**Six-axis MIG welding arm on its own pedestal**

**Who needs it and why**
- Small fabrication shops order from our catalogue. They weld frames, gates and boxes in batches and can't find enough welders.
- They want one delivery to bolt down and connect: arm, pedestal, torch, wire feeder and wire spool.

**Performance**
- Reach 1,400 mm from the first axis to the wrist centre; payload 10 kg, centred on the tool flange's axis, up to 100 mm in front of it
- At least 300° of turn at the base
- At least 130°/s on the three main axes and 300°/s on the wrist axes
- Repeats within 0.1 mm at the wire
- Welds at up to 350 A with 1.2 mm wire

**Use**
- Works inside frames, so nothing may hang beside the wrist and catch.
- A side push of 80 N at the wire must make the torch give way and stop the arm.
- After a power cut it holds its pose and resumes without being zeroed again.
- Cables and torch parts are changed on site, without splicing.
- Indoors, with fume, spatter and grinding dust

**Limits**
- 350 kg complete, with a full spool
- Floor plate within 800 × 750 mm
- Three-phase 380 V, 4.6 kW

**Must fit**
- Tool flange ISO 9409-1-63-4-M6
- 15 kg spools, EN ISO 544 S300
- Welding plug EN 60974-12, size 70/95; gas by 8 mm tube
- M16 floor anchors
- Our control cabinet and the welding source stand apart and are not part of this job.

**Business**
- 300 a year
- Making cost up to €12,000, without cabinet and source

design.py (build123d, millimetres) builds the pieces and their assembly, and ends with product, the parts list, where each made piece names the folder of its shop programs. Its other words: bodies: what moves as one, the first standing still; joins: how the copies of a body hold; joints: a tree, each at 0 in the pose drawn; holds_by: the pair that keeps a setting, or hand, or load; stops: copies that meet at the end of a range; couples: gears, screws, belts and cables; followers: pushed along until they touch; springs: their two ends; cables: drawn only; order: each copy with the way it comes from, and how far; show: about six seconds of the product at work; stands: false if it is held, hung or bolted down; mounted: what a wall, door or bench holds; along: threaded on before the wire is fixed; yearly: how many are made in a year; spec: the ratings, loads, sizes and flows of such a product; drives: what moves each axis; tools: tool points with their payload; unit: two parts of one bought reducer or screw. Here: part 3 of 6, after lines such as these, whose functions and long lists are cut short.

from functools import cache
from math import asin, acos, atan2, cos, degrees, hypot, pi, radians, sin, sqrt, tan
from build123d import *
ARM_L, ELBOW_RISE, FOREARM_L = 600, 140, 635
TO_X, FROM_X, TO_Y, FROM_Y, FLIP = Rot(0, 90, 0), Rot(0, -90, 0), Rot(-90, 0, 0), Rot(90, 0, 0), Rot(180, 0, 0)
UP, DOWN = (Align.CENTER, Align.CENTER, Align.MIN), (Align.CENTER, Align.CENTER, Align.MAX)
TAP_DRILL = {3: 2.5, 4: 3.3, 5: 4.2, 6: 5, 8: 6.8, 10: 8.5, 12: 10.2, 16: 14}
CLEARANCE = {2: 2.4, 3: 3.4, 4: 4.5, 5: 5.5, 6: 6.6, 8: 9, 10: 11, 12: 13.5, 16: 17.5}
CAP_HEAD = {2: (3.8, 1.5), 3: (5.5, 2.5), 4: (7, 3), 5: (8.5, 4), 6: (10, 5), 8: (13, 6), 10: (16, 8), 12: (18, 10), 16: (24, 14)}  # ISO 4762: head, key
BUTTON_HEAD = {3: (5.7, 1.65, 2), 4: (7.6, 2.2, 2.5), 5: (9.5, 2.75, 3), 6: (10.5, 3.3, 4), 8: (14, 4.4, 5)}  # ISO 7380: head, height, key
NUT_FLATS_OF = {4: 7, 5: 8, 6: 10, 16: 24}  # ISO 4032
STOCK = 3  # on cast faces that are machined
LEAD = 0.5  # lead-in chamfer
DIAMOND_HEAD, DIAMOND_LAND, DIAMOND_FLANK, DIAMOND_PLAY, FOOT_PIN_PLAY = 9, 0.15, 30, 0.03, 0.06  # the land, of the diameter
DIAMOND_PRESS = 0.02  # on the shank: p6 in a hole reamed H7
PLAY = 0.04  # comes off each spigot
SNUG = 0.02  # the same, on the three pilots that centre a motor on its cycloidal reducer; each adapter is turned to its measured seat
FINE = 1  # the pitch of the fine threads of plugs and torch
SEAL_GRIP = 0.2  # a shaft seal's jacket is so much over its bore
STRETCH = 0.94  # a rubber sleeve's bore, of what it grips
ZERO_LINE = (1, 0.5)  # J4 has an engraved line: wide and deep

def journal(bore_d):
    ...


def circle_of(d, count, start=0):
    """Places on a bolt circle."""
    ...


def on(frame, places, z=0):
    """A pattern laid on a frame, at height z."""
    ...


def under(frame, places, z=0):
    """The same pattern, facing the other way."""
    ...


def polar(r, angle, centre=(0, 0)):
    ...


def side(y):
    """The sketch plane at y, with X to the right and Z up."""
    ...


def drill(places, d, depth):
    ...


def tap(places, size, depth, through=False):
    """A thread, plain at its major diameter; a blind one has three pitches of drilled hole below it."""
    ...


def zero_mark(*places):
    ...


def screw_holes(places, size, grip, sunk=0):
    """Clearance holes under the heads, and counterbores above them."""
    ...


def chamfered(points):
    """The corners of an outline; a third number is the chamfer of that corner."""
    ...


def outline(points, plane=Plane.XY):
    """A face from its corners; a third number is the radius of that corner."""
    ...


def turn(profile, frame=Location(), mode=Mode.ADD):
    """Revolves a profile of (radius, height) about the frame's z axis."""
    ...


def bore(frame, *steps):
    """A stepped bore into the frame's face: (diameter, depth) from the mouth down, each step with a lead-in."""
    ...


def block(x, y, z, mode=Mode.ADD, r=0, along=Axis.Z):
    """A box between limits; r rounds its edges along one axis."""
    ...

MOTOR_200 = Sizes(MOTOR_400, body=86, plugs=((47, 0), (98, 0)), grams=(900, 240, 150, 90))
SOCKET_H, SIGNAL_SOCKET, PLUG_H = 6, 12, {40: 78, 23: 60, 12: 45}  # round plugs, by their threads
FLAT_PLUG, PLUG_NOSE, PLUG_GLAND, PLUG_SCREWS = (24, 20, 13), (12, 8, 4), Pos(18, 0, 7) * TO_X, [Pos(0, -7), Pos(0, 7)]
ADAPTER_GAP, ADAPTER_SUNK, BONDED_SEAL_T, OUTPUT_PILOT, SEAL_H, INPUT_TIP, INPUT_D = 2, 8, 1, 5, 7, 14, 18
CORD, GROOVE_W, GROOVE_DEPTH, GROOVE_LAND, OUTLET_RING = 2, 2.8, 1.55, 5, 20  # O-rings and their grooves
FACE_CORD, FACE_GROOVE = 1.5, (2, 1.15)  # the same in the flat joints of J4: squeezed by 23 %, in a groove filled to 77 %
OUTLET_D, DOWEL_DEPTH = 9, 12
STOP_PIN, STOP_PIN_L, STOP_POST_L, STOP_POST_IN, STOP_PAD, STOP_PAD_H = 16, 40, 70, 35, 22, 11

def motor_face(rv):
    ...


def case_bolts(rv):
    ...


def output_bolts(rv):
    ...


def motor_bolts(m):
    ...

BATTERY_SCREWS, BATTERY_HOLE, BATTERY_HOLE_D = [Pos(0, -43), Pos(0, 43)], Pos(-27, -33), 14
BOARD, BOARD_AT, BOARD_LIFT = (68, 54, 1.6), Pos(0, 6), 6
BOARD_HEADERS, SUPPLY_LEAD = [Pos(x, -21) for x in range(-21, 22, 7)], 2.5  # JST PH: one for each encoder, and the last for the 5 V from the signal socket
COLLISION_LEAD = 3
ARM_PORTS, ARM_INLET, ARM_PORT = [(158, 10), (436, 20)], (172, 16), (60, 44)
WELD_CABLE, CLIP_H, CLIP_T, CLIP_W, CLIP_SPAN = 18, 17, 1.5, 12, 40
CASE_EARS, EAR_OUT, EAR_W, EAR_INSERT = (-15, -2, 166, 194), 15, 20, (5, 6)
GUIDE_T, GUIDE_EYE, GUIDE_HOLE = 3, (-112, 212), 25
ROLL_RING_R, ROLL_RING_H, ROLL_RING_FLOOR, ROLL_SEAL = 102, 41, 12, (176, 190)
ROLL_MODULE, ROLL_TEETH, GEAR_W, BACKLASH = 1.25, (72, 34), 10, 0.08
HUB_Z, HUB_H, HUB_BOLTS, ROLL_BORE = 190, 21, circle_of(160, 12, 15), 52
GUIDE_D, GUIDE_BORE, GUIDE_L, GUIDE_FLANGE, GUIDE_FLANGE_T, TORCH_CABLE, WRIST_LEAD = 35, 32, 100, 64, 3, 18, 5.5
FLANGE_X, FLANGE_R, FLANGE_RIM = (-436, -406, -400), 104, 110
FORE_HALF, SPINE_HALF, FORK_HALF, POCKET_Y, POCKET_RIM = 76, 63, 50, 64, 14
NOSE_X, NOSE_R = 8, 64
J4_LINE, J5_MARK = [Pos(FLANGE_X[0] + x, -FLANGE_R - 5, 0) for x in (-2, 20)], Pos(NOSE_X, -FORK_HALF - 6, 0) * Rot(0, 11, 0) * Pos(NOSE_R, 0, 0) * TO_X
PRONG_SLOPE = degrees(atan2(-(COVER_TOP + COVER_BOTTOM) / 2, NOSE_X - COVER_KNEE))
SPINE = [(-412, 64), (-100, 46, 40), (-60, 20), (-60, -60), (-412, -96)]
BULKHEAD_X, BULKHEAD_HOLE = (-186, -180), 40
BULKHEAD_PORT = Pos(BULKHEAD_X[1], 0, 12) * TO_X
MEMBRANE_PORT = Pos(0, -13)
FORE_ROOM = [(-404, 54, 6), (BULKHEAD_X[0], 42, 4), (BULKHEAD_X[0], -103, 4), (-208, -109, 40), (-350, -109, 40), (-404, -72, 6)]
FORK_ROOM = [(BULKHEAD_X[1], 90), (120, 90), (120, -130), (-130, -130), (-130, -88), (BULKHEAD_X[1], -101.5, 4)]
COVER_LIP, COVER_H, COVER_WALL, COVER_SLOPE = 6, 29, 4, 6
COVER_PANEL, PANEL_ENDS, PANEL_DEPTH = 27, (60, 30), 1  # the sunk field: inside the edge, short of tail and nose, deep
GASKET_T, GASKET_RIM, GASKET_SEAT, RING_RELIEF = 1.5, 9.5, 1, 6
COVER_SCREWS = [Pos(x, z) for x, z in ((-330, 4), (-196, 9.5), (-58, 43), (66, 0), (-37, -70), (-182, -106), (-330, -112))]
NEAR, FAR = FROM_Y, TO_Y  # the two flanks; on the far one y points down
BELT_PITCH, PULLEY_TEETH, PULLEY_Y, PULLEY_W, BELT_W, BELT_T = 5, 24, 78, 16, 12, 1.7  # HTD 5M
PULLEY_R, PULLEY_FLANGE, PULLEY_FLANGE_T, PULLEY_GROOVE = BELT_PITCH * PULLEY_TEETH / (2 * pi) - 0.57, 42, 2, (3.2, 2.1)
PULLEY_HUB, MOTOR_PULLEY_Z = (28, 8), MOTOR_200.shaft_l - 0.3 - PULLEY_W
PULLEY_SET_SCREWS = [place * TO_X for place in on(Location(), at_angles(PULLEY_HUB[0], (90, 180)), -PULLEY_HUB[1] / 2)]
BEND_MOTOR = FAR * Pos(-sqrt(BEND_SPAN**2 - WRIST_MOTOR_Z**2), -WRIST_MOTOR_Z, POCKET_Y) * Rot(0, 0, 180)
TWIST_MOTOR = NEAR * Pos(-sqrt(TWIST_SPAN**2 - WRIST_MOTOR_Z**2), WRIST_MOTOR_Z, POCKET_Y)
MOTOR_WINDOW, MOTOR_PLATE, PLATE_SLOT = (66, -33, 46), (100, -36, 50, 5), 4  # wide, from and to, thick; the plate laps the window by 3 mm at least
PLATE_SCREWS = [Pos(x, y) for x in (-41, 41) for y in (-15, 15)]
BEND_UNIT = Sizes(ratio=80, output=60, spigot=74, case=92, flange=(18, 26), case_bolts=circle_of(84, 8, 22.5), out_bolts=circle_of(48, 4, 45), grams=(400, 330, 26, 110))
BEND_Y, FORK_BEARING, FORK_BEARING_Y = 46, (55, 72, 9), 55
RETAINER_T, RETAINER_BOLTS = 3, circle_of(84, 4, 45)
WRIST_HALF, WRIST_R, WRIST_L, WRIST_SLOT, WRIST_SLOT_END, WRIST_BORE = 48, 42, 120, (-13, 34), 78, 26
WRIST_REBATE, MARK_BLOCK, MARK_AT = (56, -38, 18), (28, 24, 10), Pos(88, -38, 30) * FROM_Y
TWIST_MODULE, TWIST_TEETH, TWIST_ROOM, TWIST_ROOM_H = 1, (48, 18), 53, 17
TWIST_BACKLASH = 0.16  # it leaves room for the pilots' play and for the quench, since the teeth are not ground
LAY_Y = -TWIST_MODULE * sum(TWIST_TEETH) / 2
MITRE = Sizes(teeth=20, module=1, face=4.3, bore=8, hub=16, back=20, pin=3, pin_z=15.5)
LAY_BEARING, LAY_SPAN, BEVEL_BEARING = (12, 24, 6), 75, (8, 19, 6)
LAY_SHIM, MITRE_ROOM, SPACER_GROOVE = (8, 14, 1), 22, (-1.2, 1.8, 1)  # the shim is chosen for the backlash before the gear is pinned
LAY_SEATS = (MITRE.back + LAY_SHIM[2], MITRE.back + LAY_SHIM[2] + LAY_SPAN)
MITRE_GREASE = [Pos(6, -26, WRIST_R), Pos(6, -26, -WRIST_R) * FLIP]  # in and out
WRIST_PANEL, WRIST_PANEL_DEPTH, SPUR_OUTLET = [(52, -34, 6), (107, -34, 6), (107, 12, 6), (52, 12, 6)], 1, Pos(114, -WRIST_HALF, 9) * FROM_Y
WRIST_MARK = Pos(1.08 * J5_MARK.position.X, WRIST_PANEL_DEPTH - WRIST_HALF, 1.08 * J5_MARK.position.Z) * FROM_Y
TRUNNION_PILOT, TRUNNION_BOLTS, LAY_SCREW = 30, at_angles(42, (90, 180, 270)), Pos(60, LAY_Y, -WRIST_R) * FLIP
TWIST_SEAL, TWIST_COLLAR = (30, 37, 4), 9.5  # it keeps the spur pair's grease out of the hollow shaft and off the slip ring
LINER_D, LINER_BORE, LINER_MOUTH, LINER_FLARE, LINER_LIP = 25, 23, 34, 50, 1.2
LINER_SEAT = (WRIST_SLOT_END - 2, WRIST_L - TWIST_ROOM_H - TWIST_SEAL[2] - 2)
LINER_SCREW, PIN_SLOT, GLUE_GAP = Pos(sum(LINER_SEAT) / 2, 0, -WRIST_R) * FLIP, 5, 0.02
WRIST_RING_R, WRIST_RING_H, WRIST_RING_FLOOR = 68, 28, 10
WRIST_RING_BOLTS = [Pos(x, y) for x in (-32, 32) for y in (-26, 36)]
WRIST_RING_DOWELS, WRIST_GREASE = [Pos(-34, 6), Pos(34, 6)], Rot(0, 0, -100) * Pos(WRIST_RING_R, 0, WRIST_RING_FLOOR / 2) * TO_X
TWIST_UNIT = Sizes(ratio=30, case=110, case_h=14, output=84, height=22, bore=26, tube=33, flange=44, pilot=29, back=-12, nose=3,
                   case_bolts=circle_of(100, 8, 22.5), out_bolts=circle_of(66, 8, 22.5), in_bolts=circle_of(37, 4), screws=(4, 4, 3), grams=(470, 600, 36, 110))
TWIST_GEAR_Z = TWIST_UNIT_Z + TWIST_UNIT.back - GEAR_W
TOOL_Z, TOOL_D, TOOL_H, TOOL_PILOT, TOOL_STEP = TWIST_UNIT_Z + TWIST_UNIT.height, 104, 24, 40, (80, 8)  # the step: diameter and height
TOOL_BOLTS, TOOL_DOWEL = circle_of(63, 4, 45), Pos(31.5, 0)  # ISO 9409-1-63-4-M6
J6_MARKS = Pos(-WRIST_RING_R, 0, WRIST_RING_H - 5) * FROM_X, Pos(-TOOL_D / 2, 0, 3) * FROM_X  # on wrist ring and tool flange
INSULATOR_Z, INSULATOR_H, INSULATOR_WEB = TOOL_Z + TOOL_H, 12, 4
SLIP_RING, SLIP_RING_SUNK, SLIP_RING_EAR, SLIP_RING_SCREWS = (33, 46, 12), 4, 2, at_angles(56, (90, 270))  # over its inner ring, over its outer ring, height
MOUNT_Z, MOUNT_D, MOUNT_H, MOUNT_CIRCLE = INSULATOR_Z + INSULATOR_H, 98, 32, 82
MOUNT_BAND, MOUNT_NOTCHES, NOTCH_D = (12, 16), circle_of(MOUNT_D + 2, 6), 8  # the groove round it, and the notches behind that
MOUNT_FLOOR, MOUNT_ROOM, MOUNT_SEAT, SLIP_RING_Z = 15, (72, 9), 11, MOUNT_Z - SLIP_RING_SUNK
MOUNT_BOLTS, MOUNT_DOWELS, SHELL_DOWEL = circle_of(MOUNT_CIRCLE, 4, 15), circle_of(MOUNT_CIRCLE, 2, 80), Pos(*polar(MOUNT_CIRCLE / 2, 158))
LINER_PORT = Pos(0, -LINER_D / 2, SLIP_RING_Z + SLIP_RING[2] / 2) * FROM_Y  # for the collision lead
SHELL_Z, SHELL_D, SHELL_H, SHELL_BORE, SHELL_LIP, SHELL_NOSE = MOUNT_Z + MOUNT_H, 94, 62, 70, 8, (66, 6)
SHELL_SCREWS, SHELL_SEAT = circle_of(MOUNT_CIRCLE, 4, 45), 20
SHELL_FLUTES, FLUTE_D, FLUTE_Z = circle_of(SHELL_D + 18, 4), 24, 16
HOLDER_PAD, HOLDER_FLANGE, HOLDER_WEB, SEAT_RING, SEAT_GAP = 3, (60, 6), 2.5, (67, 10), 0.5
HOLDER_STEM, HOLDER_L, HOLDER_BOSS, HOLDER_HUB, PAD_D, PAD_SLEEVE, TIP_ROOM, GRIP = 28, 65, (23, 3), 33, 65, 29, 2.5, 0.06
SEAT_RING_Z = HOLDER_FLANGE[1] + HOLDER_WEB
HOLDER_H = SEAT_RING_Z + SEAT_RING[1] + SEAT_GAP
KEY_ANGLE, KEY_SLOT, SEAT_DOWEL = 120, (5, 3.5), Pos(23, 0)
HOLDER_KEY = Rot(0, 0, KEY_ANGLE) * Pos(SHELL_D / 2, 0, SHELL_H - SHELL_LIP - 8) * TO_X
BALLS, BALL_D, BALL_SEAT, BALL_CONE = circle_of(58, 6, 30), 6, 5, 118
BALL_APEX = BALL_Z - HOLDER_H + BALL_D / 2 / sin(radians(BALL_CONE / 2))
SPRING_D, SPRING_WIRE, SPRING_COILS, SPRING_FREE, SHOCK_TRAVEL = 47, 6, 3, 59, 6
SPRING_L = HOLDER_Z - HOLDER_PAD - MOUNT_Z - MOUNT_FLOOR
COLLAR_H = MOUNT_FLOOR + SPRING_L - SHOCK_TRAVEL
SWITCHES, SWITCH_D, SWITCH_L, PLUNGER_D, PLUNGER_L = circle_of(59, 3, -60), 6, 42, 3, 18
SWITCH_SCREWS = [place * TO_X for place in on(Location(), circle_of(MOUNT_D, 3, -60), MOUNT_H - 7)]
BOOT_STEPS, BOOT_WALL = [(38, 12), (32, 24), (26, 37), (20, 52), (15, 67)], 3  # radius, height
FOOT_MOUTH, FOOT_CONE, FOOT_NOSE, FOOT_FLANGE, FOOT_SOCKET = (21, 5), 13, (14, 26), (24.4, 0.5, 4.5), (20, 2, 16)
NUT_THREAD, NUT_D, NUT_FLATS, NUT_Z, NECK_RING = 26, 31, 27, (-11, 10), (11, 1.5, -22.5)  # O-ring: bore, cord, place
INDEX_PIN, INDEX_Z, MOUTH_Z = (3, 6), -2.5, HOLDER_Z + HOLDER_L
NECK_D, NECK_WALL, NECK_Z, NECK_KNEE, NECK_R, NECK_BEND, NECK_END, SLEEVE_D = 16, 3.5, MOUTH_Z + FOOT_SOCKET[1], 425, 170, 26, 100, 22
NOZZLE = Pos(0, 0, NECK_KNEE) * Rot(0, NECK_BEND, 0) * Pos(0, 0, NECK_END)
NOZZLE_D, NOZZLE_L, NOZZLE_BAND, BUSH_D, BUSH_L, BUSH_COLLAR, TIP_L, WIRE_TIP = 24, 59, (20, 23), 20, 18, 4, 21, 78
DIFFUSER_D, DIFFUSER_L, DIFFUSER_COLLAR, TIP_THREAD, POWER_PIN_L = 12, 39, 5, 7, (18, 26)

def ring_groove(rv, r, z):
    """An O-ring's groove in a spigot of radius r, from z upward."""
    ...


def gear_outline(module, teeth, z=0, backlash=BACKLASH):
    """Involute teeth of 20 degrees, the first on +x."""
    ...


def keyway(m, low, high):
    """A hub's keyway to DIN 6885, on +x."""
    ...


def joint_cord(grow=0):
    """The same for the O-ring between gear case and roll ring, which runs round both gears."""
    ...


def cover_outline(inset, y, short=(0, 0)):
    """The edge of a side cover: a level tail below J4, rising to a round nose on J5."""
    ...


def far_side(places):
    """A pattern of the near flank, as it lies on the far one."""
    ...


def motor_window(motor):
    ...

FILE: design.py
@cache
def forearm_casting():
    with BuildPart() as p:
        extrude(outline(SPINE, side(0)), SPINE_HALF, both=True)
        fillet([e for e in p.edges() if abs(e.center().Y) > SPINE_HALF - 1 and e.center().Z > 25], 9)
        extrude(cover_outline(0, 0), FORE_HALF + STOCK, both=True)
        rear, front, lip = FLANGE_X
        flange = [(rear - STOCK, 0), (front, 0), (front, FLANGE_R - 3, 2), (lip, FLANGE_R, 2), (lip, FLANGE_RIM, 3), (lip - 11, FLANGE_RIM, 3), (lip - 17, FLANGE_R, 4), (rear - STOCK, FLANGE_R)]
        revolve(outline(flange), Axis.X)
        block((rear - STOCK, lip - 6), (-FLANGE_R - 5, -90), (-8, 8), r=3, along=Axis.X)  # the J4 zero mark
        for way in (-1, 1):  # the belt pockets
            extrude(cover_outline(POCKET_RIM + STOCK, way * (POCKET_Y + STOCK)), 30, dir=(0, way, 0), mode=Mode.SUBTRACT)
        for room in (FORE_ROOM, FORK_ROOM):
            extrude(outline(room, side(0)), FORK_HALF, both=True, mode=Mode.SUBTRACT)
        drill([BULKHEAD_PORT], BULKHEAD_HOLE, BULKHEAD_X[1] - BULKHEAD_X[0])
        # the prongs' lower inner edges are bevelled where the wrist's ring comes near at the end of J5
        edge, wide = Plane(Pos(NOSE_X, 0, 0) * Rot(0, -PRONG_SLOPE, 0) * Pos(-70, 0, -NOSE_R) * Plane.YZ.location), FORK_HALF + RING_RELIEF + 1
        extrude(outline([(-wide, -1), (wide, -1), (FORK_HALF, RING_RELIEF), (-FORK_HALF, RING_RELIEF)], edge), -75, mode=Mode.SUBTRACT)
        for motor in (BEND_MOTOR, TWIST_MOTOR):
            extrude(motor_window(motor), 20, both=True, mode=Mode.SUBTRACT)
        drill([Pos(front + 9, 0, 0) * TO_X], ROLL_BORE, 50)
        drill([Pos(0, 90, 0) * TO_Y], FORK_BEARING[1] - 6 - 2 * STOCK, 180)
    return p.part


def make_forearm():
    rear = FLANGE_X[0]
    with BuildPart() as p:
        add(forearm_casting())
        drill([Pos(rear, 0, 0) * TO_X], 2 * FLANGE_RIM + 2, STOCK)
        hub = Pos(HUB_Z + HUB_H - FOREARM_L, 0, 0) * TO_X
        bore(Pos(rear, 0, 0) * FROM_X, (ROLL_SEAL[0], hub.position.X - rear))
        tap(under(hub, HUB_BOLTS), 5, 11)
        for way, flank, motor, screws in ((-1, NEAR, TWIST_MOTOR, COVER_SCREWS), (1, FAR, BEND_MOTOR, far_side(COVER_SCREWS))):
            extrude(cover_outline(-1, way * FORE_HALF), STOCK, dir=(0, way, 0), mode=Mode.SUBTRACT)
            extrude(cover_outline(POCKET_RIM, way * POCKET_Y), 20, dir=(0, way, 0), mode=Mode.SUBTRACT)
            extrude(cover_outline(GASKET_RIM, way * FORE_HALF), GASKET_SEAT, dir=(0, -way, 0), mode=Mode.SUBTRACT)
            tap(on(flank, screws, FORE_HALF), 4, 10)
            tap(on(motor, PLATE_SCREWS), 5, POCKET_Y - FORK_HALF, through=True)
        bore(FAR * Pos(0, 0, POCKET_Y), (BEND_UNIT.spigot, POCKET_Y - FORK_HALF))
        bore(NEAR * Pos(0, 0, POCKET_Y), (FORK_BEARING[1], POCKET_Y - FORK_BEARING_Y), (FORK_BEARING[1] - 6, POCKET_Y - FORK_HALF))
        tap(on(FAR, BEND_UNIT.case_bolts, POCKET_Y) + on(NEAR, RETAINER_BOLTS, POCKET_Y), 4, POCKET_Y - FORK_HALF, through=True)
        zero_mark(J5_MARK)
        start, end = (place.position for place in J4_LINE)
        with BuildSketch(side(start.Y)), Locations(((start.X + end.X) / 2, 0)):
            SlotCenterToCenter(end.X - start.X, ZERO_LINE[0])
        extrude(amount=-ZERO_LINE[1], mode=Mode.SUBTRACT)
    return p.part


COVER_CROWN = POCKET_RIM - 2 + COVER_SLOPE


def cover_room():
    with BuildPart() as p:
        loft([cover_outline(POCKET_RIM, STOCK), cover_outline(COVER_CROWN + COVER_WALL - 1, COVER_WALL + PANEL_DEPTH - COVER_H)], ruled=True)
    return p.part


@cache
def cover_casting():
    """The near cover as cast, with the stock on its joint face up to y = STOCK; it is machined to y = 0."""
    with BuildPart() as p:
        loft([cover_outline(POCKET_RIM - 2, -COVER_LIP), cover_outline(COVER_CROWN, -COVER_H)], ruled=True)
        fillet(p.edges().group_by(Axis.Y)[0], 5)
        loft([cover_outline(-0.2, STOCK), cover_outline(0.2, -COVER_LIP)], ruled=True)
        loft([cover_outline(COVER_PANEL + 2 * sunk, sunk - COVER_H, PANEL_ENDS) for sunk in (0, PANEL_DEPTH)], ruled=True, mode=Mode.SUBTRACT)
        add(cover_room(), mode=Mode.SUBTRACT)
    return p.part


@cache
def make_near_cover():
    with BuildPart() as p:
        add(cover_casting())
        extrude(cover_outline(-1, 0), -STOCK, mode=Mode.SUBTRACT)
        screw_holes(on(NEAR, COVER_SCREWS, COVER_LIP), 4, COVER_LIP)
    return p.part


def make_far_cover():
    with BuildPart() as p:
        mirror(make_near_cover(), Plane.XZ)
    return p.part


def make_cover_gasket():  # closed-cell foam, squeezed by a third in its rebate inside the screws
    with BuildPart() as p:
        extrude(cover_outline(GASKET_RIM + 0.3, 0), GASKET_T)
        extrude(cover_outline(POCKET_RIM, 0), GASKET_T, mode=Mode.SUBTRACT)
    return p.part


def make_motor_plate():  # it shuts the belt's pocket off from the motors' room; its slots tension the belt
    width, low, high, _ = MOTOR_PLATE
    with BuildPart() as p:
        with BuildSketch():
            with Locations((0, (low + high) / 2)):
                RectangleRounded(width, high - low, 10)
            Circle(MOTOR_200.pilot / 2 + 0.15, mode=Mode.SUBTRACT)
            with Locations(*PLATE_SCREWS):
                SlotCenterToCenter(PLATE_SLOT, CLEARANCE[5], mode=Mode.SUBTRACT)
        extrude(amount=MOTOR_PLATE[3])
        tap(on(Location(), motor_bolts(MOTOR_200), MOTOR_PLATE[3]), MOTOR_200.screw, MOTOR_PLATE[3], through=True)
    return p.part


def pulley_grooves():
    d, depth = PULLEY_GROOVE
    with BuildSketch() as s, Locations(*circle_of(2 * (PULLEY_R - depth) + d + 2, PULLEY_TEETH, 180 / PULLEY_TEETH)):
        SlotCenterToCenter(2, d)
    return s.sketch


def toothed_pulley(hub_l):
    hub = [(0, -hub_l), (PULLEY_HUB[0] / 2, -hub_l, LEAD), (PULLEY_HUB[0] / 2, 0)] if hub_l else [(0, 0)]
    with BuildPart() as p:
        turn([*hub, (PULLEY_FLANGE / 2, 0, LEAD), (PULLEY_FLANGE / 2, PULLEY_FLANGE_T), (PULLEY_R, PULLEY_FLANGE_T), (PULLEY_R, PULLEY_W), (0, PULLEY_W)])
        extrude(Pos(0, 0, PULLEY_FLANGE_T) * pulley_grooves(), PULLEY_W, mode=Mode.SUBTRACT)
        bore(Pos(0, 0, -hub_l) * FLIP, (MOTOR_200.shaft, hub_l + PULLEY_W))
        keyway(MOTOR_200, -hub_l, PULLEY_W)
    return p.part


def make_pulley():
    return toothed_pulley(0)


def make_motor_pulley():
    with BuildPart() as p:
        add(toothed_pulley(PULLEY_HUB[1]))
        tap(PULLEY_SET_SCREWS, 4, PULLEY_HUB[0] / 2 - 4, through=True)
    return p.part


def make_pulley_flange():
    with BuildPart() as p:
        Cylinder(PULLEY_FLANGE / 2, PULLEY_FLANGE_T, align=UP)
        screw_holes([Pos(0, 0, PULLEY_FLANGE_T)], 5, PULLEY_FLANGE_T)
    return p.part


def make_bearing_retainer():
    with BuildPart() as p:
        turn([(FORK_BEARING[1] / 2 - 3, 0), (BEND_UNIT.case / 2 + 1, 0), (BEND_UNIT.case / 2 + 1, RETAINER_T), (FORK_BEARING[1] / 2 - 3, RETAINER_T)])
        screw_holes(on(Location(), RETAINER_BOLTS, RETAINER_T), 4, RETAINER_T)
    return p.part


# ================================================================ wrist and J6
TRUNNION_H = FORE_HALF - WRIST_HALF
BEVEL_SEATS = (MITRE.back - LAY_Y, FORE_HALF - BEVEL_BEARING[2])  # where the bevel shaft's bearings begin


def wrist_outline():
    """The wrist from the side: round about J5, square at the ring."""
    with BuildSketch(side(0)) as s:
        Circle(WRIST_R)
        Rectangle(WRIST_L, 2 * WRIST_R, align=(Align.MIN, Align.CENTER))
    return s.sketch


def wrist_slot():
    """The way of the torch cable, from above."""
    return outline([(-60, WRIST_SLOT[0]), (WRIST_SLOT_END, WRIST_SLOT[0], 10.5), (WRIST_SLOT_END, WRIST_SLOT[1], 10.5), (-60, WRIST_SLOT[1])])


def wrist_rebate():
    x, y, z = WRIST_REBATE
    return outline([(x, z, 11), (WRIST_L + 20, z), (WRIST_L + 20, 70), (x, 70)], side(y))

def make_wrist_housing():
    front, u = Pos(WRIST_L, 0, 0) * TO_X, BEND_UNIT
    with BuildPart() as p:
        extrude(wrist_outline(), WRIST_HALF, both=True)
        extrude(wrist_slot(), WRIST_R, both=True, mode=Mode.SUBTRACT)
        extrude(wrist_rebate(), 20, dir=(0, -1, 0), mode=Mode.SUBTRACT)
        tap([MARK_AT], 4, 10)
        extrude(outline(WRIST_PANEL, side(-WRIST_HALF)), -WRIST_PANEL_DEPTH, mode=Mode.SUBTRACT)
        tap([SPUR_OUTLET], 5, 12, through=True)
        # the gear train's rooms
        bore(front, (TWIST_ROOM, TWIST_ROOM_H), (TWIST_SEAL[1], TWIST_ROOM_H + TWIST_SEAL[2]), (LINER_MOUTH, WRIST_L - LINER_SEAT[0]))
        drill([front], LINER_MOUTH - 2, WRIST_L - WRIST_SLOT_END + 11)
        drill([front * Pos(0, LAY_Y)], LAY_BEARING[1] + GLUE_GAP, WRIST_L - LAY_SEATS[0])  # its shoulder sets the mitre gears' mesh
        drill([front * Pos(0, LAY_Y)], MITRE_ROOM, WRIST_L - 6)
        tap(MITRE_GREASE, 5, 9, through=True)
        drill(MITRE_GREASE, TAP_DRILL[5], WRIST_R - 6)
        zero_mark(WRIST_MARK)
        bore(NEAR * Pos(0, 0, WRIST_HALF), (TRUNNION_PILOT, 3))
        drill([NEAR * Pos(0, 0, WRIST_HALF)], 24, WRIST_HALF + LAY_Y + 13)
        for screw, seat in ((LAY_SCREW, LAY_BEARING[1]), (LINER_SCREW, LINER_MOUTH)):
            tap([screw], 5, WRIST_R - seat / 2 + 1, through=True)
            drill([screw], CLEARANCE[5], WRIST_R - seat / 2 - 12)
        tap(on(NEAR, TRUNNION_BOLTS, WRIST_HALF), 4, 11)
        bore(FAR * Pos(0, 0, WRIST_HALF), (u.output, WRIST_HALF - BEND_Y))
        screw_holes(under(FAR, u.out_bolts, WRIST_SLOT[1]), 5, BEND_Y - WRIST_SLOT[1])
        drill(under(FAR, u.out_bolts, -WRIST_HALF), 9, WRIST_HALF + WRIST_SLOT[0])
        tap(on(front, WRIST_RING_BOLTS), 5, 13)
        drill(on(front, WRIST_RING_DOWELS), 4, 8)
    return p.part


def make_mark_block():
    """The face on which a gauge sets J5 to its zero."""
    w, l, h = MARK_BLOCK
    with BuildPart() as p:
        block((-w / 2, w / 2), (-l / 2, l / 2), (0, h), r=2)
        screw_holes([Pos(0, 0, h - 4.5)], 4, h - 4.5, 4.5)
    return p.part


def make_trunnion():
    r, seat, pilot, h = journal(FORK_BEARING[0]) / 2, BEVEL_BEARING[1] / 2, (TRUNNION_PILOT - PLAY) / 2, TRUNNION_H
    low, high = BEVEL_SEATS[0] + BEVEL_BEARING[2] - WRIST_HALF, BEVEL_SEATS[1] - WRIST_HALF
    with BuildPart() as p:
        turn([(seat, -2.5, 0.3), (pilot, -2.5, LEAD), (pilot, 0), (r + 2, 0, LEAD), (r + 2, FORK_BEARING_Y - WRIST_HALF), (r, FORK_BEARING_Y - WRIST_HALF), (r, h, 1),
              (seat, h, LEAD), (seat, high), (seat - 1.5, high), (seat - 1.5, low), (seat, low)])
        screw_holes(on(Location(), TRUNNION_BOLTS, h - 7), 4, h - 7, 7)
        block((0, r + 3), (-PIN_SLOT / 2, PIN_SLOT / 2), (-PIN_SLOT / 2, PIN_SLOT / 2), Mode.SUBTRACT)  # the way in for the gear's cross pin; a rubber cord shuts it
    return p.part


def cross_pin():
    return Pos(MITRE.hub / 2, 0, MITRE.pin_z) * TO_X


def shaft_key(m, low, high):
    """A parallel key to DIN 6885 form A, on +x."""
    with BuildPart() as p:
        with BuildSketch(Plane.YZ.offset(m.shaft / 2 - 0.6 * m.key)), Locations((0, (low + high) / 2)):
            SlotOverall(high - low, m.key, rotation=90)
        extrude(amount=m.key)
    return p.part


BEVEL_KEY = (PULLEY_Y + LAY_Y + 2, PULLEY_Y + LAY_Y + PULLEY_W - 2)


def make_bevel_shaft():
    """From the near pulley to the first mitre gear; z = 0 is the gear's apex."""
    r, big, collar, end = journal(MITRE.bore) / 2, (MOTOR_200.shaft - PLAY / 2) / 2, FORE_HALF + LAY_Y, PULLEY_Y + PULLEY_W + LAY_Y
    with BuildPart() as p:
        turn([(0, 8), (r, 8, LEAD), (r, collar), (5.5, collar), (5.5, collar + 0.5), (9, collar + 0.5), (9, collar + 2), (big, collar + 2), (big, end - 0.3, LEAD), (0, end - 0.3)])
        add(shaft_key(MOTOR_200, *BEVEL_KEY), mode=Mode.SUBTRACT)
        drill([cross_pin()], MITRE.pin, MITRE.hub)
        tap([Pos(0, 0, end - 0.3)], 5, 12)
    return p.part


def make_pinion_shaft():
    """From the second mitre gear to the J6 gear; z = 0 is the gear's apex."""
    r, seat, collar = journal(MITRE.bore) / 2, journal(LAY_BEARING[0]) / 2, LAY_SEATS[1] + LAY_BEARING[2]
    with BuildPart() as p:
        turn([(0, 8), (r, 8, LEAD), (r, LAY_SEATS[0]), (seat, LAY_SEATS[0], 0.3), (seat, collar), (seat + 1.5, collar), (seat + 1.5, TWIST_GEAR_Z), (0, TWIST_GEAR_Z)])
        extrude(gear_outline(TWIST_MODULE, TWIST_TEETH[1], TWIST_GEAR_Z, TWIST_BACKLASH), GEAR_W)
        drill([cross_pin()], MITRE.pin, MITRE.hub)
    return p.part


def make_bearing_spacer():
    """The set screw's cone bears on one edge of its groove, and wedges it and the first bearing against the housing's shoulder."""
    r, length, at, (near, far, depth) = (LAY_BEARING[1] - PLAY) / 2, LAY_SPAN - LAY_BEARING[2], LAY_SCREW.position.X - LAY_SEATS[0] - LAY_BEARING[2], SPACER_GROOVE
    with BuildPart() as p:
        turn([(r - 2.48, 0), (r, 0, LEAD), (r, at + near), (r - depth, at + near), (r - depth, at + far), (r, at + far), (r, length, LEAD), (r - 2.48, length)])
    return p.part


def make_wrist_liner():  # keeps the torch cable off the housing and the fast-turning wave generator, and carries the slip ring's inner half
    (low, high), seat, r, end = LINER_SEAT, LINER_MOUTH / 2 + 0.04, LINER_BORE / 2, SLIP_RING_Z + SLIP_RING[2]
    lip = seat - LINER_LIP
    flare = acos((r + LINER_FLARE - lip) / (LINER_FLARE - LINER_LIP))
    throat = low + LINER_LIP + (LINER_FLARE - LINER_LIP) * sin(flare)
    with BuildPart() as p:
        with BuildSketch(Plane.XZ):
            with BuildLine():
                trumpet = JernArc((r, throat), (0, -1), LINER_FLARE, degrees(flare))
                TangentArc(trumpet @ 1, (seat, low + LINER_LIP), tangent=trumpet % 1)
                Polyline(chamfered([(seat, low + LINER_LIP), (seat, high, LEAD), (LINER_D / 2, high), (LINER_D / 2, end, 0.3), (r, end), (r, throat)]))
            make_face()
        revolve(axis=Axis.Z)
        drill([LINER_PORT], 4, 2)
    return p.part


def make_wrist_ring():
    u, r, h, floor = TWIST_UNIT, WRIST_RING_R, WRIST_RING_H, WRIST_RING_FLOOR
    with BuildPart() as p:
        turn([(TWIST_ROOM / 2, 0), (r, 0, 1), (r, h, 1), (u.case / 2 + 4, h, LEAD), (u.case / 2 + 4, floor + 4), (u.case / 2, floor + 4, LEAD), (u.case / 2, floor), (TWIST_ROOM / 2, floor)])
        screw_holes(on(Location(), WRIST_RING_BOLTS, floor - 5.5), 5, floor - 5.5, 5.5)
        tap(on(Location(), u.case_bolts, floor), 4, floor, through=True)
        drill(on(Location(), WRIST_RING_DOWELS, floor), 4, floor)
        tap([WRIST_GREASE], 5, 9, through=True)  # the grease way to the spur pair
        drill([WRIST_GREASE], TAP_DRILL[5], r - TWIST_ROOM / 2 + 1)
        zero_mark(J6_MARKS[0])
    return p.part


# ================================================================ tool flange and torch
def make_tool_flange():
    r, h, u, (step, step_h) = TOOL_D / 2, TOOL_H, TWIST_UNIT, TOOL_STEP
    with BuildPart() as p:
        turn([(u.bore / 2, 0), (u.output / 2, 0), (u.output / 2, -2, LEAD), (r, -2, 1), (r, h - step_h, 1), (step / 2, h - step_h), (step / 2, h, LEAD), (TOOL_PILOT / 2, h, LEAD), (TOOL_PILOT / 2, h - 6), (u.bore / 2, h - 6, 1)])
        screw_holes(on(Location(), u.out_bolts, 12), 4, 12, h - 12)
        tap(on(Location(), TOOL_BOLTS, h), 6, 12)
        drill([Pos(0, 0, h) * TOOL_DOWEL], 6, 8)
        zero_mark(J6_MARKS[1])
    return p.part


def make_torch_insulator():
    """Its screws and the mount's end 3 mm short of the other side; silicone fills the rest of the mount's holes, which open behind the flange's step."""
    r, h, pilot, seat = TOOL_D / 2, INSULATOR_H, (TOOL_PILOT - PLAY) / 2, SLIP_RING[1] / 2 + 0.1
    with BuildPart() as p:
        turn([(WRIST_BORE / 2, -4, 1), (pilot, -4, LEAD), (pilot, 0), (r, 0, LEAD), (r, h, LEAD), (seat, h, LEAD), (seat, h - SLIP_RING_SUNK - 0.5), (WRIST_BORE / 2, h - SLIP_RING_SUNK - 0.5)])
        screw_holes(on(Location(), TOOL_BOLTS, INSULATOR_WEB), 6, INSULATOR_WEB)
        drill(on(Location(), TOOL_BOLTS, h), 13, h - INSULATOR_WEB)
        tap(on(Location(), MOUNT_BOLTS, h), 5, h, through=True)
        tap(on(Location(), SLIP_RING_SCREWS, h), 3, 7)
        drill(on(Location(), MOUNT_DOWELS, h), 4, 7)
        drill([TOOL_DOWEL * FLIP], 6, 7)
    return p.part


def make_mount_base():
    """Its collar guides spring and shell, holds the switches, and ends the torch's give in every direction."""
    r, h, collar, seat, (room, room_h) = MOUNT_D / 2, MOUNT_H, (SHELL_BORE - PLAY) / 2, SPRING_D / 2 + 0.5, MOUNT_ROOM
    hole, (low, high) = SPRING_D / 2 - SPRING_WIRE - 0.5, MOUNT_BAND
    with BuildPart() as p:
        turn([(room / 2, 0, LEAD), (r, 0, 1), (r, low), (r - 1.5, low), (r - 1.5, high), (r, high), (r, h, 1), (collar, h), (collar, COLLAR_H, LEAD), (seat + 1, COLLAR_H, LEAD),
              (seat + 1, MOUNT_FLOOR + 7), (seat, MOUNT_FLOOR + 6), (seat, MOUNT_FLOOR), (hole, MOUNT_FLOOR, LEAD), (hole, room_h), (room / 2, room_h)])
        drill(under(Location(), MOUNT_NOTCHES), NOTCH_D, high)
        screw_holes(on(Location(), MOUNT_BOLTS, MOUNT_SEAT), 5, MOUNT_SEAT, h - MOUNT_SEAT)
        tap(on(Location(), SHELL_SCREWS, h), 4, 22)
        drill(under(Location(), MOUNT_DOWELS) + [Pos(0, 0, h) * SHELL_DOWEL], 4, 8)
        drill(on(Location(), SWITCHES, COLLAR_H), SWITCH_D + 0.1, COLLAR_H - room_h)
        tap(SWITCH_SCREWS, 4, r - SWITCHES[0].position.length, through=True)
    return p.part


def shell_blank():
    r, h, nose_bore, (nose, nose_h) = SHELL_D / 2, SHELL_H, HOLDER_HUB / 2 + TIP_ROOM, SHELL_NOSE
    with BuildPart() as p:
        turn([(SHELL_BORE / 2, 0, LEAD), (r - 2, 0, LEAD), (r - 2, 8), (r, 10), (r, h - 9), (r - 9, h), (nose / 2, h), (nose / 2, h + nose_h, LEAD),
              (nose_bore, h + nose_h, LEAD), (nose_bore, h - SHELL_LIP, LEAD), (SHELL_BORE / 2, h - SHELL_LIP)])
    return p.part


def make_mount_shell():
    """Its screws take hold before the spring does, and draw it down the base's collar."""
    h, seat = SHELL_H, BALL_D / 2 - 0.025
    with BuildPart() as p:
        add(shell_blank())
        drill(on(Location(), SHELL_FLUTES, h), FLUTE_D, h - FLUTE_Z)
        screw_holes(on(Location(), SHELL_SCREWS, SHELL_SEAT), 4, SHELL_SEAT, h - SHELL_SEAT)
        drill([SHELL_DOWEL * FLIP], 4, 8)
        drill([HOLDER_KEY], 4, (SHELL_D - SHELL_BORE) / 2 + 1)
        for place in on(Location(), BALLS, h - SHELL_LIP):  # each ball is pressed home into the drill's cone
            turn([(0, 0), (seat, 0), (seat, BALL_APEX - seat / tan(radians(BALL_CONE / 2))), (0, BALL_APEX)], place, Mode.SUBTRACT)
    return p.part


def foot_cone(depth):
    """The radius of the neck's seat, so deep in the holder."""
    return FOOT_MOUTH[0] / 2 - (depth - FOOT_MOUTH[1]) * (FOOT_MOUTH[0] - FOOT_NOSE[0]) / (2 * FOOT_CONE)


HOLDER_THREAD = 12


def make_torch_holder():
    """It joins the cable to the neck, and is the only live piece of the mount."""
    (flange, t), (boss, boss_h), stem, thread_r, end = HOLDER_FLANGE, HOLDER_BOSS, HOLDER_STEM / 2, NUT_THREAD / 2, HOLDER_L
    (mouth, mouth_h), (nose, nose_h), relief = FOOT_MOUTH, FOOT_NOSE, HOLDER_L - HOLDER_THREAD
    with BuildPart() as p:
        turn([(4, -boss_h), (boss / 2, -boss_h, LEAD), (boss / 2, 0), (flange / 2, 0, LEAD), (flange / 2, t, LEAD), (stem, t), (stem, relief - 2.5, LEAD), (thread_r - 0.8, relief - 2.5), (thread_r - 0.8, relief),
              (thread_r, relief), (thread_r, end, 0.8), (mouth / 2, end, 0.3), (mouth / 2, end - mouth_h), (nose / 2, end - mouth_h - FOOT_CONE), (nose / 2, end - nose_h), (4, end - nose_h)])
        tap([Pos(0, 0, -boss_h) * FLIP], 12, 17)
        drill([Pos(0, 0, t) * SEAT_DOWEL], 4, t)
        block((-(INDEX_PIN[0] + PLAY) / 2, (INDEX_PIN[0] + PLAY) / 2), (0, stem), (end + INDEX_Z - 2, end), Mode.SUBTRACT)  # for the neck's index pin
    return p.part


def make_holder_pad():  # keeps spring, collar and switches off the live holder, and sleeves the power pin
    boss, r = (HOLDER_BOSS[0] - GRIP) / 2, PAD_D / 2
    with BuildPart() as p:
        turn([(boss, -PAD_SLEEVE), (boss + 1.5, -PAD_SLEEVE, LEAD), (boss + 1.5, -HOLDER_PAD), (r, -HOLDER_PAD, LEAD), (r, 0), (boss, 0, LEAD)])
    return p.part


def make_holder_insulator():  # keeps seat ring and shell off the live holder
    (flange, t), stem, hub, top = HOLDER_FLANGE, (HOLDER_STEM - GRIP) / 2, (HOLDER_HUB + GRIP) / 2, HOLDER_H + SHELL_LIP + SHELL_NOSE[1] + SHOCK_TRAVEL + 2
    with BuildPart() as p:
        turn([(flange / 2 + 0.2, 0), (PAD_D / 2, 0), (PAD_D / 2, SEAT_RING_Z, LEAD), (hub, SEAT_RING_Z), (hub, top, LEAD), (stem, top), (stem, t, LEAD), (flange / 2 + 0.2, t)])
        drill([Pos(0, 0, SEAT_RING_Z) * SEAT_DOWEL], 4, HOLDER_WEB)
    return p.part


def key_slot():
    width, depth = KEY_SLOT
    return Rot(0, 0, KEY_ANGLE) * outline([(SEAT_RING[0] / 2 - depth, -width / 2, 2.2), (SEAT_RING[0], -width / 2), (SEAT_RING[0], width / 2), (SEAT_RING[0] / 2 - depth, width / 2, 2.2)])


def make_seat_ring():
    """The spring seats its hardened sockets on the six balls; the shell's key keeps it in turn while it is off them."""
    d, h = SEAT_RING
    with BuildPart() as p:
        turn([(HOLDER_HUB / 2, 0, 1), (d / 2, 0, LEAD), (d / 2, h, LEAD), (HOLDER_HUB / 2, h, LEAD)])
        drill(on(Location(), BALLS, h), BALL_SEAT, 2.5)
        drill([SEAT_DOWEL * FLIP], 4, 5.5)
        extrude(key_slot(), h, mode=Mode.SUBTRACT)
    return p.part


def make_mount_spring():
    with BuildPart() as p:
        turn([(SPRING_D / 2 - SPRING_WIRE, 0), (SPRING_D / 2, 0), (SPRING_D / 2, SPRING_L), (SPRING_D / 2 - SPRING_WIRE, SPRING_L)])
    return p.part


def boot_profile():
    """The boot's outside and inside, from the shell's nose over the neck's nut to its sleeve."""
    outer, inner, low = [], [], 0
    rooms = [round(STRETCH * SHELL_NOSE[0] / 2), *[r - BOOT_WALL - 1 for r, _ in BOOT_STEPS[1:-1]], SLEEVE_D / 2 - 0.2]
    for (r, high), room in zip(BOOT_STEPS, rooms):
        outer += [(r, low), (r - 0.5, high - 3), (r - 2, high)]
        inner += [(room, max(low - BOOT_WALL, 0)), (room, high - BOOT_WALL * (room != rooms[-1]))]
        low = high
    return outer, inner


def make_torch_boot():  # it is rolled back to reach the neck's nut
    outer, inner = boot_profile()
    with BuildPart() as p:
        turn(outer + inner[::-1])
    return p.part


INDEX_SEAT = Pos(0, foot_cone(FOOT_MOUTH[1] + 1.3), INDEX_Z) * TO_Y


def make_neck_foot():
    """Brazed to the neck in a jig; its index pin lies in the holder's slot, so that every neck points the same way."""
    (flange, low, high), (socket, floor, top), (_, cord, ring_z) = FOOT_FLANGE, FOOT_SOCKET, NECK_RING
    nose, end, bore_r, tube = FOOT_NOSE[0] / 2 - 0.05, 0.5 - FOOT_NOSE[1], NECK_D / 2 - NECK_WALL, NECK_D / 2 + 0.05
    wide, narrow, groove = FOOT_MOUTH[1] + 1.3, FOOT_MOUTH[1] + FOOT_CONE - 1.3, FOOT_NOSE[0] / 2 - 0.8 * cord
    with BuildPart() as p:
        turn([(bore_r, end), (nose, end, LEAD), (nose, ring_z - 1), (groove, ring_z - 1), (groove, ring_z + 1), (nose, ring_z + 1), (nose, -narrow), (foot_cone(narrow), -narrow), (foot_cone(wide), -wide),
              (foot_cone(wide), low), (flange / 2, low), (flange / 2, high, 0.3), (socket / 2, high), (socket / 2, top, LEAD), (tube, top, LEAD), (tube, floor), (bore_r, floor)])
        drill([INDEX_SEAT], INDEX_PIN[0], 4.4)
    return p.part


def make_neck_nut():  # draws the foot into its cone; its thread is M26x1
    (low, top), seat, r, inner = NUT_Z, FOOT_FLANGE[2], NUT_THREAD / 2, (NUT_THREAD - FINE) / 2
    with BuildPart() as p:
        turn([(r, low), (NUT_D / 2, low, LEAD), (NUT_D / 2, top, LEAD), (FOOT_SOCKET[0] / 2 + 0.2, top), (FOOT_SOCKET[0] / 2 + 0.2, seat), (inner, seat), (inner, low + HOLDER_THREAD), (r, low + HOLDER_THREAD)])
        for way in (-1, 1):  # flats for the spanner
            block((-NUT_D, NUT_D), (way * NUT_FLATS / 2, way * NUT_D), (seat - 1.5, top), Mode.SUBTRACT)
    return p.part


def neck_tube(d, bore_d, start, end):
    with BuildPart() as p:
        with BuildLine(Plane.XZ):
            FilletPolyline((0, start), (0, NECK_KNEE - NECK_Z), polar(end, 90 - NECK_BEND, (0, NECK_KNEE - NECK_Z)), radius=NECK_R)
        with BuildSketch(Plane.XY.offset(start)):
            Circle(d / 2)
            Circle(bore_d / 2, mode=Mode.SUBTRACT)
        sweep()
    return p.part


def make_swan_neck():
    with BuildPart() as p:
        add(neck_tube(NECK_D, NECK_D - 2 * NECK_WALL, 0, NECK_END))
        drill([Pos(0, 0, -NECK_Z) * NOZZLE], 10, 15)
    return p.part


GAS_HOLES = [Rot(0, 0, a) * Pos(DIFFUSER_D / 2, 0, BUSH_L + DIFFUSER_COLLAR + 2.5) * TO_X for a in (0, 90, 180, 270)]


def make_diffuser():
    """Its shoulder takes the current from the neck's end. The nozzle's bush is screwed on its M12x1, and locks against neck or collar as the nozzle turns."""
    r, inner, collar, room = DIFFUSER_D / 2, TAP_DRILL[6] / 2, BUSH_L + DIFFUSER_COLLAR, DIFFUSER_L - TIP_THREAD - 4
    with BuildPart() as p:
        turn([(3.1, -11), (5, -11, 0.8), (5, -3), (4.3, -3), (4.3, 0), (r, 0, 0.3), (r, BUSH_L - 3), (r - 0.7, BUSH_L - 3), (r - 0.7, BUSH_L), (r + 1.25, BUSH_L), (r + 1.25, collar, 0.3), (r, collar), (r, DIFFUSER_L, LEAD),
              (inner, DIFFUSER_L), (inner, room), (3.1, room)])
        for way in (-1, 1):  # flats for the spanner
            block((-NECK_D, NECK_D), (way * (r + 0.5), way * NECK_D), (BUSH_L, collar), Mode.SUBTRACT)
        tap([Pos(0, 0, DIFFUSER_L)], 6, TIP_THREAD + 2)
        drill(GAS_HOLES, 3, 4)
    return p.part


NOZZLE_THREAD = BUSH_L - BUSH_COLLAR + 2


def make_gas_nozzle():
    r, seat, inner, (low, high) = NOZZLE_D / 2, BUSH_D / 2, (BUSH_D - FINE) / 2, NOZZLE_BAND
    with BuildPart() as p:
        turn([(seat, 0), (r, 0, LEAD), (r, low), (r - 0.6, low), (r - 0.6, high), (r, high), (r, NOZZLE_L - 22), (r - 2.5, NOZZLE_L, LEAD), (inner - 2, NOZZLE_L), (inner, NOZZLE_L - 22), (inner, NOZZLE_THREAD), (seat, NOZZLE_THREAD)])
    return p.part


# ================================================================ bought parts
def screw_body(head, size, length, key, top):
    with BuildPart() as p:
        turn([(0, -length), (size / 2, -length, 0.12 * size), (size / 2, 0), *head])
        with BuildSketch(Plane.XY.offset(top)):
            RegularPolygon(key / 2, 6, major_radius=False)
        extrude(amount=-0.55 * top, mode=Mode.SUBTRACT)
    return p.part


@cache
def cap(size, length):
    """ISO 4762."""
    d, key = CAP_HEAD[size]
    return screw_body([(d / 2, 0), (d / 2, size, 0.09 * size), (0, size)], size, length, key, size)


@cache
def button(size, length):
    """ISO 7380."""
    d, h, key = BUTTON_HEAD[size]
    return screw_body([(d / 2, 0), (d / 2, 0.15 * h), (0.45 * d, 0.4 * h), (0.35 * d, 0.75 * h), (0.65 * key, h), (0, h)], size, length, key, h)


def turned(profile):
    with BuildPart() as p:
        turn(profile)
    return p.part


@cache
def ring(inner, outer, height):
    return turned([(inner / 2, 0), (outer / 2, 0), (outer / 2, height), (inner / 2, height)])


@cache
def pin(d, length):
    """ISO 2338."""
    return turned([(0, 0), (d / 2, 0, 0.1 * d), (d / 2, length, 0.1 * d), (0, length)])


@cache
def diamond_pin(d, length, play=DIAMOND_PLAY, head=DIAMOND_HEAD):
    """A round shank that is pressed in below z = 0, and a head that is relieved along x, down to two lands."""
    r, shank, land = (d - play) / 2, (d + DIAMOND_PRESS) / 2, DIAMOND_LAND * d
    flanks = [(land / 2 + r * tan(radians(DIAMOND_FLANK)), 0), (land / 2, r), (-land / 2, r)]
    with BuildPart() as p:
        turn([(0, 0), (r, 0), (r, head, 0.1 * d), (0, head)])
        extrude(outline(flanks + [(-x, -y) for x, y in flanks]), head, mode=Mode.INTERSECT)
        turn([(0, head - length), (shank, head - length, 0.1 * d), (shank, 0), (0, 0)])
    return p.part


def captive_pin(d, length):
    """A diamond pin between two blind holes: it stands on the floor of one, and ends just short of the other's."""
    return diamond_pin(d, length, head=length - DOWEL_DEPTH)


def foot_pin(d, length):
    """The diamond pin under the base, whose holes lie far apart."""
    return diamond_pin(d, length, FOOT_PIN_PLAY)


def stop_pin(d, length):
    """ISO 8734, hardened, at the top of its m6 tolerance."""
    return pin(d + 0.018, length)


def spring_pin(d, length):
    """ISO 8750, coiled, as it sits."""
    return ring(d / 2, d + 0.08, length)


@cache
def set_screw(size, length):
    """ISO 4026."""
    with BuildPart() as p:
        turn([(0, -length), (size / 2, -length, 0.12 * size), (size / 2, 0), (0, 0)])
        with BuildSketch():
            RegularPolygon(size / 4, 6, major_radius=False)
        extrude(amount=-size / 2, mode=Mode.SUBTRACT)
    return p.part


def cone_screw(size, length):
    """ISO 4027."""
    with BuildPart() as p:
        add(set_screw(size, length))
        turn([(0, -length), (0.6, -length), (size, size - 0.6 - length), (size, 0), (0, 0)], mode=Mode.INTERSECT)
    return p.part


@cache
def hexagon(flats, height, bore_d=0, stud=(0, 0)):
    """A nut, a spacer or a plug, with a stud below it."""
    with BuildPart() as p:
        with BuildSketch():
            RegularPolygon(flats / 2, 6, major_radius=False)
        extrude(amount=height)
        if bore_d:
            drill([Pos(0, 0, height)], bore_d, height)
        if stud[0]:
            Cylinder(stud[0] / 2, stud[1], align=DOWN)
    return p.part


@cache
def nut(size, height):
    """ISO 4032."""
    return hexagon(NUT_FLATS_OF[size], height, size)


@cache
def lock_nut(size, height):
    """ISO 10511."""
    flats, solid = NUT_FLATS_OF[size], {4: 3.2, 16: 14.8}[size]
    with BuildPart() as p:
        add(nut(size, solid))
        turn([(size / 2, solid), (flats / 2 - 0.2, solid), (flats / 2 - 0.7, height), (size / 2, height)])
    return p.part


@cache
def ball():
    with BuildPart() as p:
        Sphere(BALL_D / 2)
    return p.part


@cache
def insert():
    """M4, knurled, set in hot."""
    d, depth = EAR_INSERT
    return turned([(2, -depth), (d / 2 + 0.04, -depth), (d / 2 + 0.04, 0), (2, 0)])


def standoff():
    with BuildPart() as p:
        add(hexagon(5.5, BOARD_LIFT, 0, (3, 6)))
        drill([Pos(0, 0, BOARD_LIFT)], 3, 5.2)
    return p.part


@cache
def stop_pad():
    r = STOP_PIN / 2 - 0.2
    return turned([(r, 0, LEAD), (STOP_PAD / 2, 0, 1), (STOP_PAD / 2, STOP_PAD_H, 1), (r, STOP_PAD_H, LEAD)])


@cache
def o_ring(inner, cord=CORD):
    with BuildPart() as p:
        Torus((inner + cord) / 2, cord / 2)
    return p.part


def port_grommet(wall):
    """It lines a port of the lower arm, with a lip on each side of the wall."""
    length, width = ARM_PORT
    with BuildPart() as p:
        for grow, low, high, mode in ((0.4, -wall, 0, Mode.ADD), (6, 0, 2, Mode.ADD), (2, -wall - 2, -wall, Mode.ADD), (-5, -wall - 2, 2, Mode.SUBTRACT)):
            with BuildSketch(Plane.XY.offset(low)):
                SlotOverall(length + grow, width + grow)
            extrude(amount=high - low, mode=mode)
    return p.part


def guide_grommet():
    inner, r = WELD_CABLE / 2 + 0.5, GUIDE_HOLE / 2 + 0.1
    return turned([(inner, -2, 1), (r + 1, -2), (r + 1, 0), (r, 0), (r, GUIDE_T), (r + 3, GUIDE_T), (r + 3, GUIDE_T + 2, 1), (inner, GUIDE_T + 2, 1)])


def bulkhead_grommet():
    """Its membrane stretches over the torch cable's end fitting, closes on the cable and lets it slide."""
    r, wall, hole = BULKHEAD_HOLE / 2 + 0.2, BULKHEAD_X[1] - BULKHEAD_X[0], TORCH_CABLE / 2
    with BuildPart() as p:
        turn([(hole, 0), (r - 4, 0), (r - 4, -wall - 2), (r + 1, -wall - 2), (r + 1, -wall), (r, -wall), (r, 0), (r + 3, 0), (r + 3, 2, 1), (hole, 2)])
        drill([Pos(0, 0, 2) * MEMBRANE_PORT], COLLISION_LEAD, 2)
    return p.part


def lead_bush():
    r = BATTERY_HOLE_D / 2
    inner = 1.5 * SUPPLY_LEAD
    return turned([(inner, -12), (r + 0.4, -12, 1), (r + 0.4, 0), (r + 2, 0), (r + 2, 2, 1), (inner, 2)])


def slot_seal():
    with BuildPart() as p:
        block((TRUNNION_PILOT / 2 + 1, FORK_BEARING[0] / 2 + 1), (-PIN_SLOT / 2, PIN_SLOT / 2), (-0.5, PIN_SLOT / 2))
    return p.part


@cache
def lip_seal(inner, outer):
    """Form A of DIN 3760; its lip presses on the shaft."""
    a, b = inner / 2, outer / 2
    return turned([(a - 0.4, 1.5), (a + 1.5, 0), (a + 2.5, 0), (a + 2.5, SEAL_H - 2), (b - 2, SEAL_H - 2), (b - 2, 0), (b, 0), (b, SEAL_H), (a + 1, SEAL_H), (a + 1, 3)])


def thin_seal(inner, outer, h):
    """Form G; its lip, toward the grease, presses on the shaft."""
    a, b = inner / 2, (outer + SEAL_GRIP) / 2
    return turned([(a - 0.3, h - 1), (a + 1, 1), (a + 1, 0), (b, 0), (b, h), (a + 1, h)])


def joint_o_ring():
    way = joint_cord().face().outer_wire()
    with BuildPart() as p:
        with BuildSketch(Plane(way @ 0, z_dir=way % 0)) as cord:
            Circle(FACE_CORD / 2)
        sweep(cord.sketch, way)
    return p.part


def inner_ring(d, outer, width):
    return ring(d, d + 0.32 * (outer - d), width)


def outer_ring(d, outer, width):
    return ring(d + 0.32 * (outer - d) + 0.5, outer, width)


def eye_bolt():
    """DIN 580 M16."""
    with BuildPart() as p:
        turn([(0, -27), (8, -27, 1), (8, 0), (17.5, 0), (17.5, 5), (10, 14), (0, 14)])
        with Locations(Pos(0, 0, 33) * TO_Y):
            Torus(24.5, 7)
    return p.part


def grease_nipple():
    """DIN 71412 A M6."""
    with BuildPart() as p:
        add(hexagon(7, 3, 0, (6, 5)))
        turn([(0, 3), (2.2, 3), (2.2, 6), (3.2, 7.5), (2, 10), (0, 10)])
    return p.part


def grease_plug():
    """DIN 910 M10x1."""
    with BuildPart() as p:
        add(hexagon(10, 9, 0, (10, 8)))
        Cylinder(7, 3, align=UP)
    return p.part


def sockets(m):
    """Where a motor's power and encoder plugs sit."""
    if not m.socket:
        return [Pos(0, m.frame / 2, -back) * TO_Y * Rot(0, 0, angle) for back, angle in m.plugs]
    return Pos(0, m.frame / 2, -0.55 * m.body) * TO_Y, Pos(0, m.cap_d / 2, -m.body - m.cap / 2) * TO_Y


def flat_socket(place):
    add(place * Solid.make_box(*PLUG_NOSE, Plane((-PLUG_NOSE[0] / 2, -PLUG_NOSE[1] / 2, 0))))
    drill(on(place, PLUG_SCREWS), 2, 5)

@cache
def stator(m):
    half, relief = m.frame / 2, m.circle / sqrt(8) - CAP_HEAD[m.screw][0] / 2 - 2
    with BuildPart() as p:
        with BuildSketch() as face:
            Rectangle(m.frame, m.frame)
            chamfer(face.vertices(), m.frame / 14)
        extrude(amount=-m.flange)
        with BuildSketch(Plane.XY.offset(-m.flange)):
            Rectangle(m.frame, m.frame)
            with PolarLocations(0, 4), Locations((relief + half / 2, relief + half / 2)):
                RectangleRounded(half, half, m.frame / 14, mode=Mode.SUBTRACT)
            with PolarLocations(half, 4), GridLocations(1, 1.8 * relief / m.flutes, 1, m.flutes):  # cooling flutes
                Rectangle(m.frame / 20, m.frame / 14, mode=Mode.SUBTRACT)
        extrude(amount=m.flange - m.body)
        turn([(0, 0), ((m.pilot - SNUG) / 2, 0), ((m.pilot - SNUG) / 2, m.pilot_h, LEAD), (0, m.pilot_h)])
        if m.socket:
            with Locations(sockets(m)[0]):
                Cylinder(m.socket / 2, SOCKET_H, align=UP)
        else:
            flat_socket(sockets(m)[0])
        screw_holes(under(Location(), motor_bolts(m), -m.flange), m.screw, m.flange)
        drill([Pos(0, 0, m.pilot_h)], m.shaft + 0.1, m.body + m.pilot_h)
        drill([Pos(0, 0, -m.flange - 6)], 0.5 * m.frame, 0.7 * m.body - m.flange - 6)
        drill([Pos(0, 0, -0.76 * m.body)], 0.7 * m.frame, 0.24 * m.body)
    return p.part


@cache
def rotor(m):
    r, drum, front, back = m.shaft / 2, 0.25 * m.frame - 0.5, -m.flange - 6.1, 0.1 - 0.7 * m.body
    with BuildPart() as p:
        turn([(0, -m.body - 8), (r, -m.body - 8), (r, back), (drum, back), (drum, front), (r, front), (r, m.shaft_l - 0.3, LEAD), (0, m.shaft_l - 0.3)])
        add(shaft_key(m, m.shaft_l - (14 if m.frame == 60 else m.shaft_l - 12), m.shaft_l - 2))
        drill([Pos(0, 0, m.shaft_l - 0.3)], m.end, 3 * m.end)
    return p.part


@cache
def brake(m):
    return turned([(m.shaft / 2 + 1, -m.body), (0.35 * m.frame, -m.body), (0.35 * m.frame, -0.76 * m.body), (m.shaft / 2 + 1, -0.76 * m.body)])


@cache
def encoder(m):
    r, end = m.cap_d / 2, -m.body - m.cap
    with BuildPart() as p:
        turn([(0, end), (r, end, m.cap / 6), (r, -m.body), (m.shaft / 2 + 0.5, -m.body), (m.shaft / 2 + 0.5, -m.body - 9), (0, -m.body - 9)])
        if m.socket:
            with Locations(sockets(m)[1] * Pos(0, 0, -2)):
                Cylinder(SIGNAL_SOCKET / 2, SOCKET_H + 2, align=UP)
        else:
            block((-FLAT_PLUG[0] / 2, FLAT_PLUG[0] / 2), (r - 8, m.frame / 2), (end + 2, -m.body))
            flat_socket(sockets(m)[1])
    return p.part


@cache
def plug(thread):
    """A keyed circular plug with its coupling nut; z = 0 is the socket's foot."""
    r, h = thread / 2, PLUG_H[thread]
    return turned([(r, 0.5), (r + 2, 0.5), (r + 2, 0.35 * h), (r + 1, 0.35 * h), (r + 1, 0.75 * h), (0.8 * r, 0.8 * h), (0.8 * r, h, 1), (0, h), (0, SOCKET_H), (r, SOCKET_H)])


@cache
def flat_plug():
    w, l, h = FLAT_PLUG
    with BuildPart() as p:
        block((-w / 2, w / 2), (-l / 2, l / 2), (0, h), r=3)
        with Locations(PLUG_GLAND):
            Cylinder(5, 8, align=DOWN)
        Box(*[size + 0.1 for size in PLUG_NOSE], align=UP, mode=Mode.SUBTRACT)
        screw_holes(on(Location(), PLUG_SCREWS, 8), 2, 8, h - 8)
    return p.part


def bearing_seats(rv):
    return 2 * rv.out_screw + 2, rv.length - 16


@cache
def rv_case(rv):
    r, s, o, (low, high) = rv.outer / 2, (rv.spigot - SNUG) / 2, rv.output / 2, rv.flange
    first, second = bearing_seats(rv)
    with BuildPart() as p:
        turn([(o + 7, rv.front), (s, rv.front, LEAD), (s, low), (r, low, LEAD), (r, high, LEAD), (s, high), *ring_groove(rv, s, high + GROOVE_LAND), (s, rv.length, 1), (o + 3, rv.length), (o + 3, second), (o - 4, second),
              (o - 4, first + 12), (o + 3, first + 12), (o + 3, rv.front + SEAL_H), (o + 7, rv.front + SEAL_H)])
        screw_holes(under(Location(), case_bolts(rv), low), rv.screw, high - low)
    return p.part


@cache
def rv_output(rv):
    o, (first, second) = (rv.output - PLAY) / 2, bearing_seats(rv)
    with BuildPart() as p:
        turn([(0, 0), (o, 0, LEAD), (o, first - 0.05), (o - 9, first - 0.05), (o - 9, second + 12.05), (o - 3, second + 12.05), (o - 3, rv.length - 1), (rv.sleeve / 2 + 1, rv.length - 1),
              (rv.sleeve / 2 + 1, motor_face(rv) - rv.motor.shaft_l - 10), (INPUT_D / 2 + 0.5, motor_face(rv) - rv.motor.shaft_l - 10), (INPUT_D / 2 + 0.5, 5), (0, 5)])
        drill(under(Location(), output_bolts(rv)), rv.out_screw, 2 * rv.out_screw)
        drill([rv.dowel * FLIP], rv.dowel_d, DOWEL_DEPTH)
        drill([rv.outlet * FLIP], OUTLET_D, rv.flange[1])  # its grease outlet, inside an O-ring's groove
        add(rv.outlet * ring(OUTLET_RING - 1.4, OUTLET_RING - 1.4 + 2 * GROOVE_W, GROOVE_DEPTH), mode=Mode.SUBTRACT)
    return p.part


def rv_bearing(rv):
    return ring(rv.output - 17.95, rv.output + 6, 12)
